To: Design
From: Engineering manager
Subject: Small square quartz boat

Laboratories that anneal, oxidise and calcine small samples keep asking us for a small square quartz boat: an open tray that carries powder or a flat piece of wafer into a furnace and back. Plan for 300 a year, in lots of a few tens.

**Fit**
- It runs in a 50 x 3 mm furnace tube (44 mm bore) or a 60 x 3 mm one (54 mm bore), and also stands on a flat shelf.
- Everything, including whatever it is held by, fits within a 50 mm hot zone.
- Users lift it in a gloved hand, and move it in the tube with a hook of 3 to 5 mm round rod. The hook's tip reaches 3 mm below what it catches, on the shelf too.
- It must enter the tube without scraping the mouth.

**Sample**
- At least 5 mL to the brim, and up to 8 g.
- A 15 mm square coupon must lie flat, with room for tweezers.
- Powder, melt and cleaning acid must not leak out.

**Loads and surroundings**
- A 15 N pull when the boat sticks, and a 10 N knock in handling.
- Long runs at 1,000 °C in oxygen, nitrogen or argon, from 0.01 mbar to atmospheric pressure.
- Nitric acid cleaning between runs. Nothing may contaminate the sample.
- At most 12 g empty, so that it suits the users' small balances.

**Cost**
Aim for 60 dollars to make, inspected and bagged, with no tooling that needs a longer run to pay for itself.

We have the usual quartz shop: saws, grinding and core drilling, glass lathes, hand torches, polishing, acid cleaning and annealing ovens. Suppliers hold tube, rod, plate and block, and subcontractors offer laser cutting, CNC grinding and hot pressing.

# The design

## What loads a tray this small

The sample is not the hard load. I rate the boat for 10 g, so the filled boat weighs about 20 g, or 0.2 N. The 15 N pull is some 75 times that. Nobody gauges a pull on a hook, so I design for 20 N.

Quartz is strong in compression and brittle in tension. I allow 6.9 MPa of tension for repeated loads and 29 MPa for a brief knock.

All structural pieces and filler are the same clear fused quartz. It bears 1,100 °C in long runs and resists nitric acid. With one expansion rate, 0.55 millionths per kelvin, even heating does not strain the seams.

## A flat floor that also rides in a round tube

A length of split tube is the cheapest boat, but its floor is curved. With a 40 mm outside diameter and 2 mm wall, the inside radius is 18 mm, and a 15 mm coupon bridges a 1.6 mm gap. It would also roll on a shelf. The floor has to be flat.

Five flat plates would give that floor. They need two more seams, each 24 mm long, on the very edges that slide in the tube. Grinding from a 30 x 35 x 10 mm block removes more than half the quartz, which works against the 60 dollar aim. Hot pressing needs a die that 300 boats a year would have to repay.

I choose one strip bent into a trough, closed by two flat end walls. Its lower bends are straight, parallel runners, and only the two U-shaped ends need seams.

## Width, depth and wall

The body is 30 mm long, 35 mm wide and 10 mm high. Inside it is 24 x 31 x 8 mm, or 5.9 mL after the bends. The weld fillets take about 0.1 mL.

- **Width.** At 30 mm wide the room falls just under 5 mL. At 40 mm the bends would bear on the 44 mm bore at 63° from vertical instead of 49°, and press about 1.4 times as hard for the same weight.
- **Height.** At 8 mm high the room holds only 4.4 mL.
- **Wall.** The trough is 2 mm plate. A 3 mm wall inside the same outline leaves 4.9 mL and brings the boat to about 12.3 g, so it fails both limits.

In the 44 mm bore the arc centres lie 13.5 mm to each side and 18 mm from the tube's axis. That puts the underside 15.9 mm below the axis and the rim 5.9 mm below it. The middle of the floor clears the tube by 6.1 mm.

The bends are R2 inside and R4 outside. Their 3 mm centre-line radius is 1.5 thicknesses, the least I want for hot bending.

## Ends that enter the tube without scraping

The end walls are 3 mm plate. Their corners and lower edges are rounded R3, using the full thickness and stopping at the seam. The trough's 2 mm edge therefore meets a full 2 mm of end wall. A 2 mm end plate would allow only R2 on the same terms.

Both end walls are alike. Each needs one flat outline and one bevelling set-up, and the flame then runs the bevels into rounds.

## Something for both fingers and a hook

A ring on a single rod stem is simple. A 10 N knock at a tip 12 mm from the wall gives 120 N·mm. One 3.5 mm rod has a section modulus of 4.2 mm³, so the stem would see 28.5 MPa before any rise at the weld. That leaves nothing under 29 MPa. Two feet share the moment and bring it to about 14 MPa.

The handle is therefore one loop of 3.5 mm rod with two feet. It is 15 mm across outside, with an 8 mm eye that leaves 3 mm of play round a 5 mm hook. The bow turns through 240°, and each neck turns back 30°, so both cut ends meet the wall squarely. The centre-line radius is 5.75 mm, or 1.6 rod diameters, just above the 1.5 I want for hot bending.

The rod is solid. A tube welded at both ends would trap gas in the vacuum furnace.

At 20 N, direct tension is 20 / (2 x 9.6 mm²) = 1.0 MPa, and bending adds the rest. I estimate 6.4 MPa at the feet with R1.5 weld fillets, still to be tested. A 3 mm rod round the same eye has 63% of the section modulus and would exceed the 6.9 MPa allowed.

The ring sits 6.2 mm above the underside, in the middle of the end wall's flat. That leaves 4.45 mm below the rod for the hook's tip.

## Making a few tens at a time

- **Trough:** a square-cut strip of polished plate, bent hot over a graphite former and annealed. It needs one thickness and two equal bends.
- **End walls:** cut from polished plate and bevelled in one holding. Every outside edge is convex.
- **Handle:** stock rod bent in the flame round a graphite mandrel, then parted off square.

The seams are fused by hand with an oxy-hydrogen torch, using filler of the same quartz. They are open to the flame from inside and outside. Fire polishing leaves the rim at R0.6. No finished parts are bought in.

## Order of assembly

1. Degrease the pieces, clean them in nitric acid, rinse and dry them.
2. Stand the trough on a graphite plate. Tack one end wall, check that it is square, and weld all round with an R2 fillet inside.
3. Weld on the other end wall.
4. Hold the ring level on a spacer and weld both feet to one end wall, with R1.5 fillets.
5. Fire-polish the seams and rim, then anneal the whole boat.
6. View the welds in polarised light, test with water, clean, bake and bag.

## Check against the brief

- **Tubes and shelf:** met by calculation for both bores. In the 54 mm one the middle of the floor clears the tube by 4.4 mm. The flat underside stands on a shelf. A trial in real tubes is still needed, as hand welding may move sizes by 0.5 mm.
- **Hot zone, 50 mm:** met, at 43.75 mm with the handle.
- **Hook:** met for pulling, with an 8 mm eye and 4.45 mm below the rod. Pushing is to be tested: a 5 mm hook reaches the end wall with only about 0.15 mm beside each neck, and a hand-bent ring may use that up. The necks must be set further apart before release, and the pull worked out again. Thinner hooks have more room.
- **Gloved hand:** to be tested with users' gloves. On a shelf, 4.45 mm below the ring is too little for a fingertip, which leaves its 15 mm width or the body to grip.
- **Tube mouth:** R3 leading edges; to be tested.
- **Volume, 5 mL:** met, at 5.8 mL with weld fillets.
- **Sample, 8 g:** met. With 10 g aboard and the ring held across its eye, 0.2 N x 21.25 mm over two rods gives 0.5 MPa.
- **Coupon, 15 mm:** met. The floor is flat for 20 x 27 mm between the weld fillets, which leaves 6 mm on each side for tweezers. A 20 mm coupon would have no play.
- **Leaks:** to be tested on every boat.
- **Pull, 15 N:** to be tested. The estimate at 20 N is already close to the limit, and it depends on the foot fillets.
- **Knock, 10 N:** to be tested, at an estimated 17 MPa with the rise at the foot fillets.
- **Heat, gases, vacuum and acid:** met, with ratings of 1,100 °C and 0.001 mbar, by the single material and the lack of closed hollows.
- **Contamination:** not shown. The quartz's purity grade and the final clean have yet to be specified.
- **Mass, 12 g:** met, at 9.8 g plus about 0.2 g of filler.
- **Cost, 60 dollars:** not costed. Stock plate and rod, two like end walls, simple formers and only two body seams serve it, but material, torch hours, inspection and bagging have to be priced first.

The handle remains the weak spot. About 17 N across its tip would reach the brief-load limit, so a hand's full force can break it. A boat set down askew in the tube may also stay tilted until the hook straightens it. Both points stay open: laboratories must be asked whether a warning will do or the ring needs thicker rod, and the tube trial must include a boat set askew.

design.py (build123d, millimetres) builds the pieces and their assembly, and ends with product, the parts list, where each made piece names the folder of its shop programs. Its other words: bodies: what moves as one, the first standing still; joins: how the copies of a body hold; order: each copy with the way it comes from, and how far; carries: the load of its use; yearly: how many are made in a year; spec: the ratings, loads, sizes and flows of such a product.

FILE: design.py
from math import radians, sin

from build123d import *


# Tray: it passes the 44 bore of a 50 x 3 furnace tube, with its length along the tube
LENGTH = 30
WIDTH = 35
HEIGHT = 10
WALL = 2  # floor, sides and seams
END_WALL = 3
END_R = END_WALL
BOTTOM_R = 4  # outside of the trough's bends
RIM_R = 0.6  # left by the fire polish

# Ring handle
ROD_D = 3.5
RING_D = 15
NECK_ANGLE = 30  # the bow closes in by this on each side, and each neck turns back by as much
LEG = 0.5  # straight ends, parted off after bending
RING_Z = (END_R + HEIGHT - RIM_R) / 2  # middle of the end wall's flat, with room for a hook below

SAMPLE_N = 0.1  # rated sample, 10 g
HOOK_N = 20  # tug of the hook on a boat that sticks

TROUGH_L = LENGTH - 2 * END_WALL
ROOM_W = WIDTH - 2 * WALL
RING_R = (RING_D - ROD_D) / 2
BOW_ANGLE = 180 + 2 * NECK_ANGLE
RING_OUT = LEG + 2 * RING_R * sin(radians(NECK_ANGLE))  # from the end wall to the middle of the eye


def tray():
    """Trough and end walls as one, so that the rounded rim runs on across the seams."""
    with BuildPart() as body:
        Box(LENGTH, WIDTH, HEIGHT, align=(Align.CENTER, Align.CENTER, Align.MIN))
        fillet(body.edges().filter_by(Axis.X).group_by(Axis.Z)[0], BOTTOM_R)
        ends = body.faces().filter_by(Plane.YZ).edges()
        fillet(ends - ends.group_by(Axis.Z)[-1], END_R)
        # The room is drawn without the torch's ripples and the welds' fillets
        with BuildSketch(Plane.YZ) as room:
            with Locations((0, WALL)):
                Rectangle(ROOM_W, HEIGHT, align=(Align.CENTER, Align.MIN))
            fillet(room.vertices().group_by(Axis.Y)[0], BOTTOM_R - WALL)
        extrude(amount=TROUGH_L / 2, both=True, mode=Mode.SUBTRACT)
        fillet(body.edges().group_by(Axis.Z)[-1], RIM_R)
    return body.part


def make_trough():
    """Floor and both sides: one square-cut strip of plate, bent hot."""
    with BuildPart() as trough:
        add(tray())
        split(bisect_by=Plane.YZ.offset(-TROUGH_L / 2), keep=Keep.TOP)
        split(bisect_by=Plane.YZ.offset(TROUGH_L / 2), keep=Keep.BOTTOM)
    return trough.part


def make_end_wall():
    """A flat plate with rounded edges; its seam face is x = 0, and covers the whole end of the trough."""
    with BuildPart() as wall:
        with Locations((-TROUGH_L / 2, 0, 0)):
            add(tray())
        split(bisect_by=Plane.YZ, keep=Keep.TOP)
    return wall.part


def make_ring_handle():
    """A loop of rod for a pull hook of 3 to 5; its two cut ends stand square on the end wall."""
    with BuildPart() as ring:
        with BuildLine():
            bow = CenterArc((0, 0), RING_R, 180 - BOW_ANGLE / 2, BOW_ANGLE)
            neck = JernArc(bow @ 1, bow % 1, RING_R, -NECK_ANGLE)
            leg = Line(neck @ 1, neck @ 1 + (LEG, 0))
            mirror([neck, leg], about=Plane.XZ)
        with BuildSketch(Plane(leg @ 1, z_dir=leg % 1)):
            Circle(ROD_D / 2)
        sweep()
    return ring.part


if __name__ == "__main__":
    end_wall = make_end_wall()
    assembly = Compound(children=[
        Location((0, 0, 0)) * make_trough(),  # Trough-1
        Location((-TROUGH_L / 2, 0, 0), (0, 0, 180)) * end_wall,  # End wall-1
        Location((TROUGH_L / 2, 0, 0)) * end_wall,  # End wall-2
        Location((-LENGTH / 2 - RING_OUT, 0, RING_Z)) * make_ring_handle(),  # Ring handle-1
    ])

product = {
    "name": "Small square quartz boat",
    "yearly": 300,
    "pieces": {
        "Trough": {"folder": "trough", "material": "quartz glass", "finish": "clear"},
        "End wall": {"folder": "end_wall", "material": "quartz glass", "finish": "clear"},
        "Ring handle": {"folder": "ring_handle", "material": "quartz glass", "finish": "clear"},
    },
    "bodies": {"boat": ["Trough-1", "End wall-1", "End wall-2", "Ring handle-1"]},
    # Acid-washed, then fused right through with an oxy-hydrogen torch, and annealed as one
    # Quartz filler rod leaves fillets of R2 inside both seams and R1.5 round both feet; not drawn
    "joins": [
        ["End wall-1", "Trough-1", "weld"],
        ["End wall-2", "Trough-1", "weld"],
        ["Ring handle-1", "End wall-1", "weld"],
    ],
    "order": [
        {"put": ["Trough-1"]},
        {"put": ["End wall-1"], "from": [-1, 0, 0], "travel": 20},
        {"put": ["End wall-2"], "from": [1, 0, 0], "travel": 20},
        {"put": ["Ring handle-1"], "from": [-1, 0, 0], "travel": 20},
    ],
    "carries": [{"on": ["Trough-1"], "newtons": SAMPLE_N}],
    "spec": {
        "size": [LENGTH + RING_OUT + RING_D / 2, WIDTH, HEIGHT],
        "grams": 10,
        "mates": [["Trough-1", "furnace tube 50 x 3, bore 44"], ["Ring handle-1", "pull hook 5"]],
        "wetted": ["Trough-1", "End wall-1", "End wall-2", "Ring handle-1"],
        "meets": ["O2", "N2", "Ar", "HNO3"],  # furnace gases and cleaning acid
        "mbar": 0.001,  # in the furnace; the open boat bears no pressure difference
        "range_c": [20, 1100],
        "loads": [{"on": "Ring handle-1", "newtons": HOOK_N, "way": [-1, 0, 0],
                   "at": [-LENGTH / 2 - RING_OUT - RING_R, 0, RING_Z]}],
    },
}
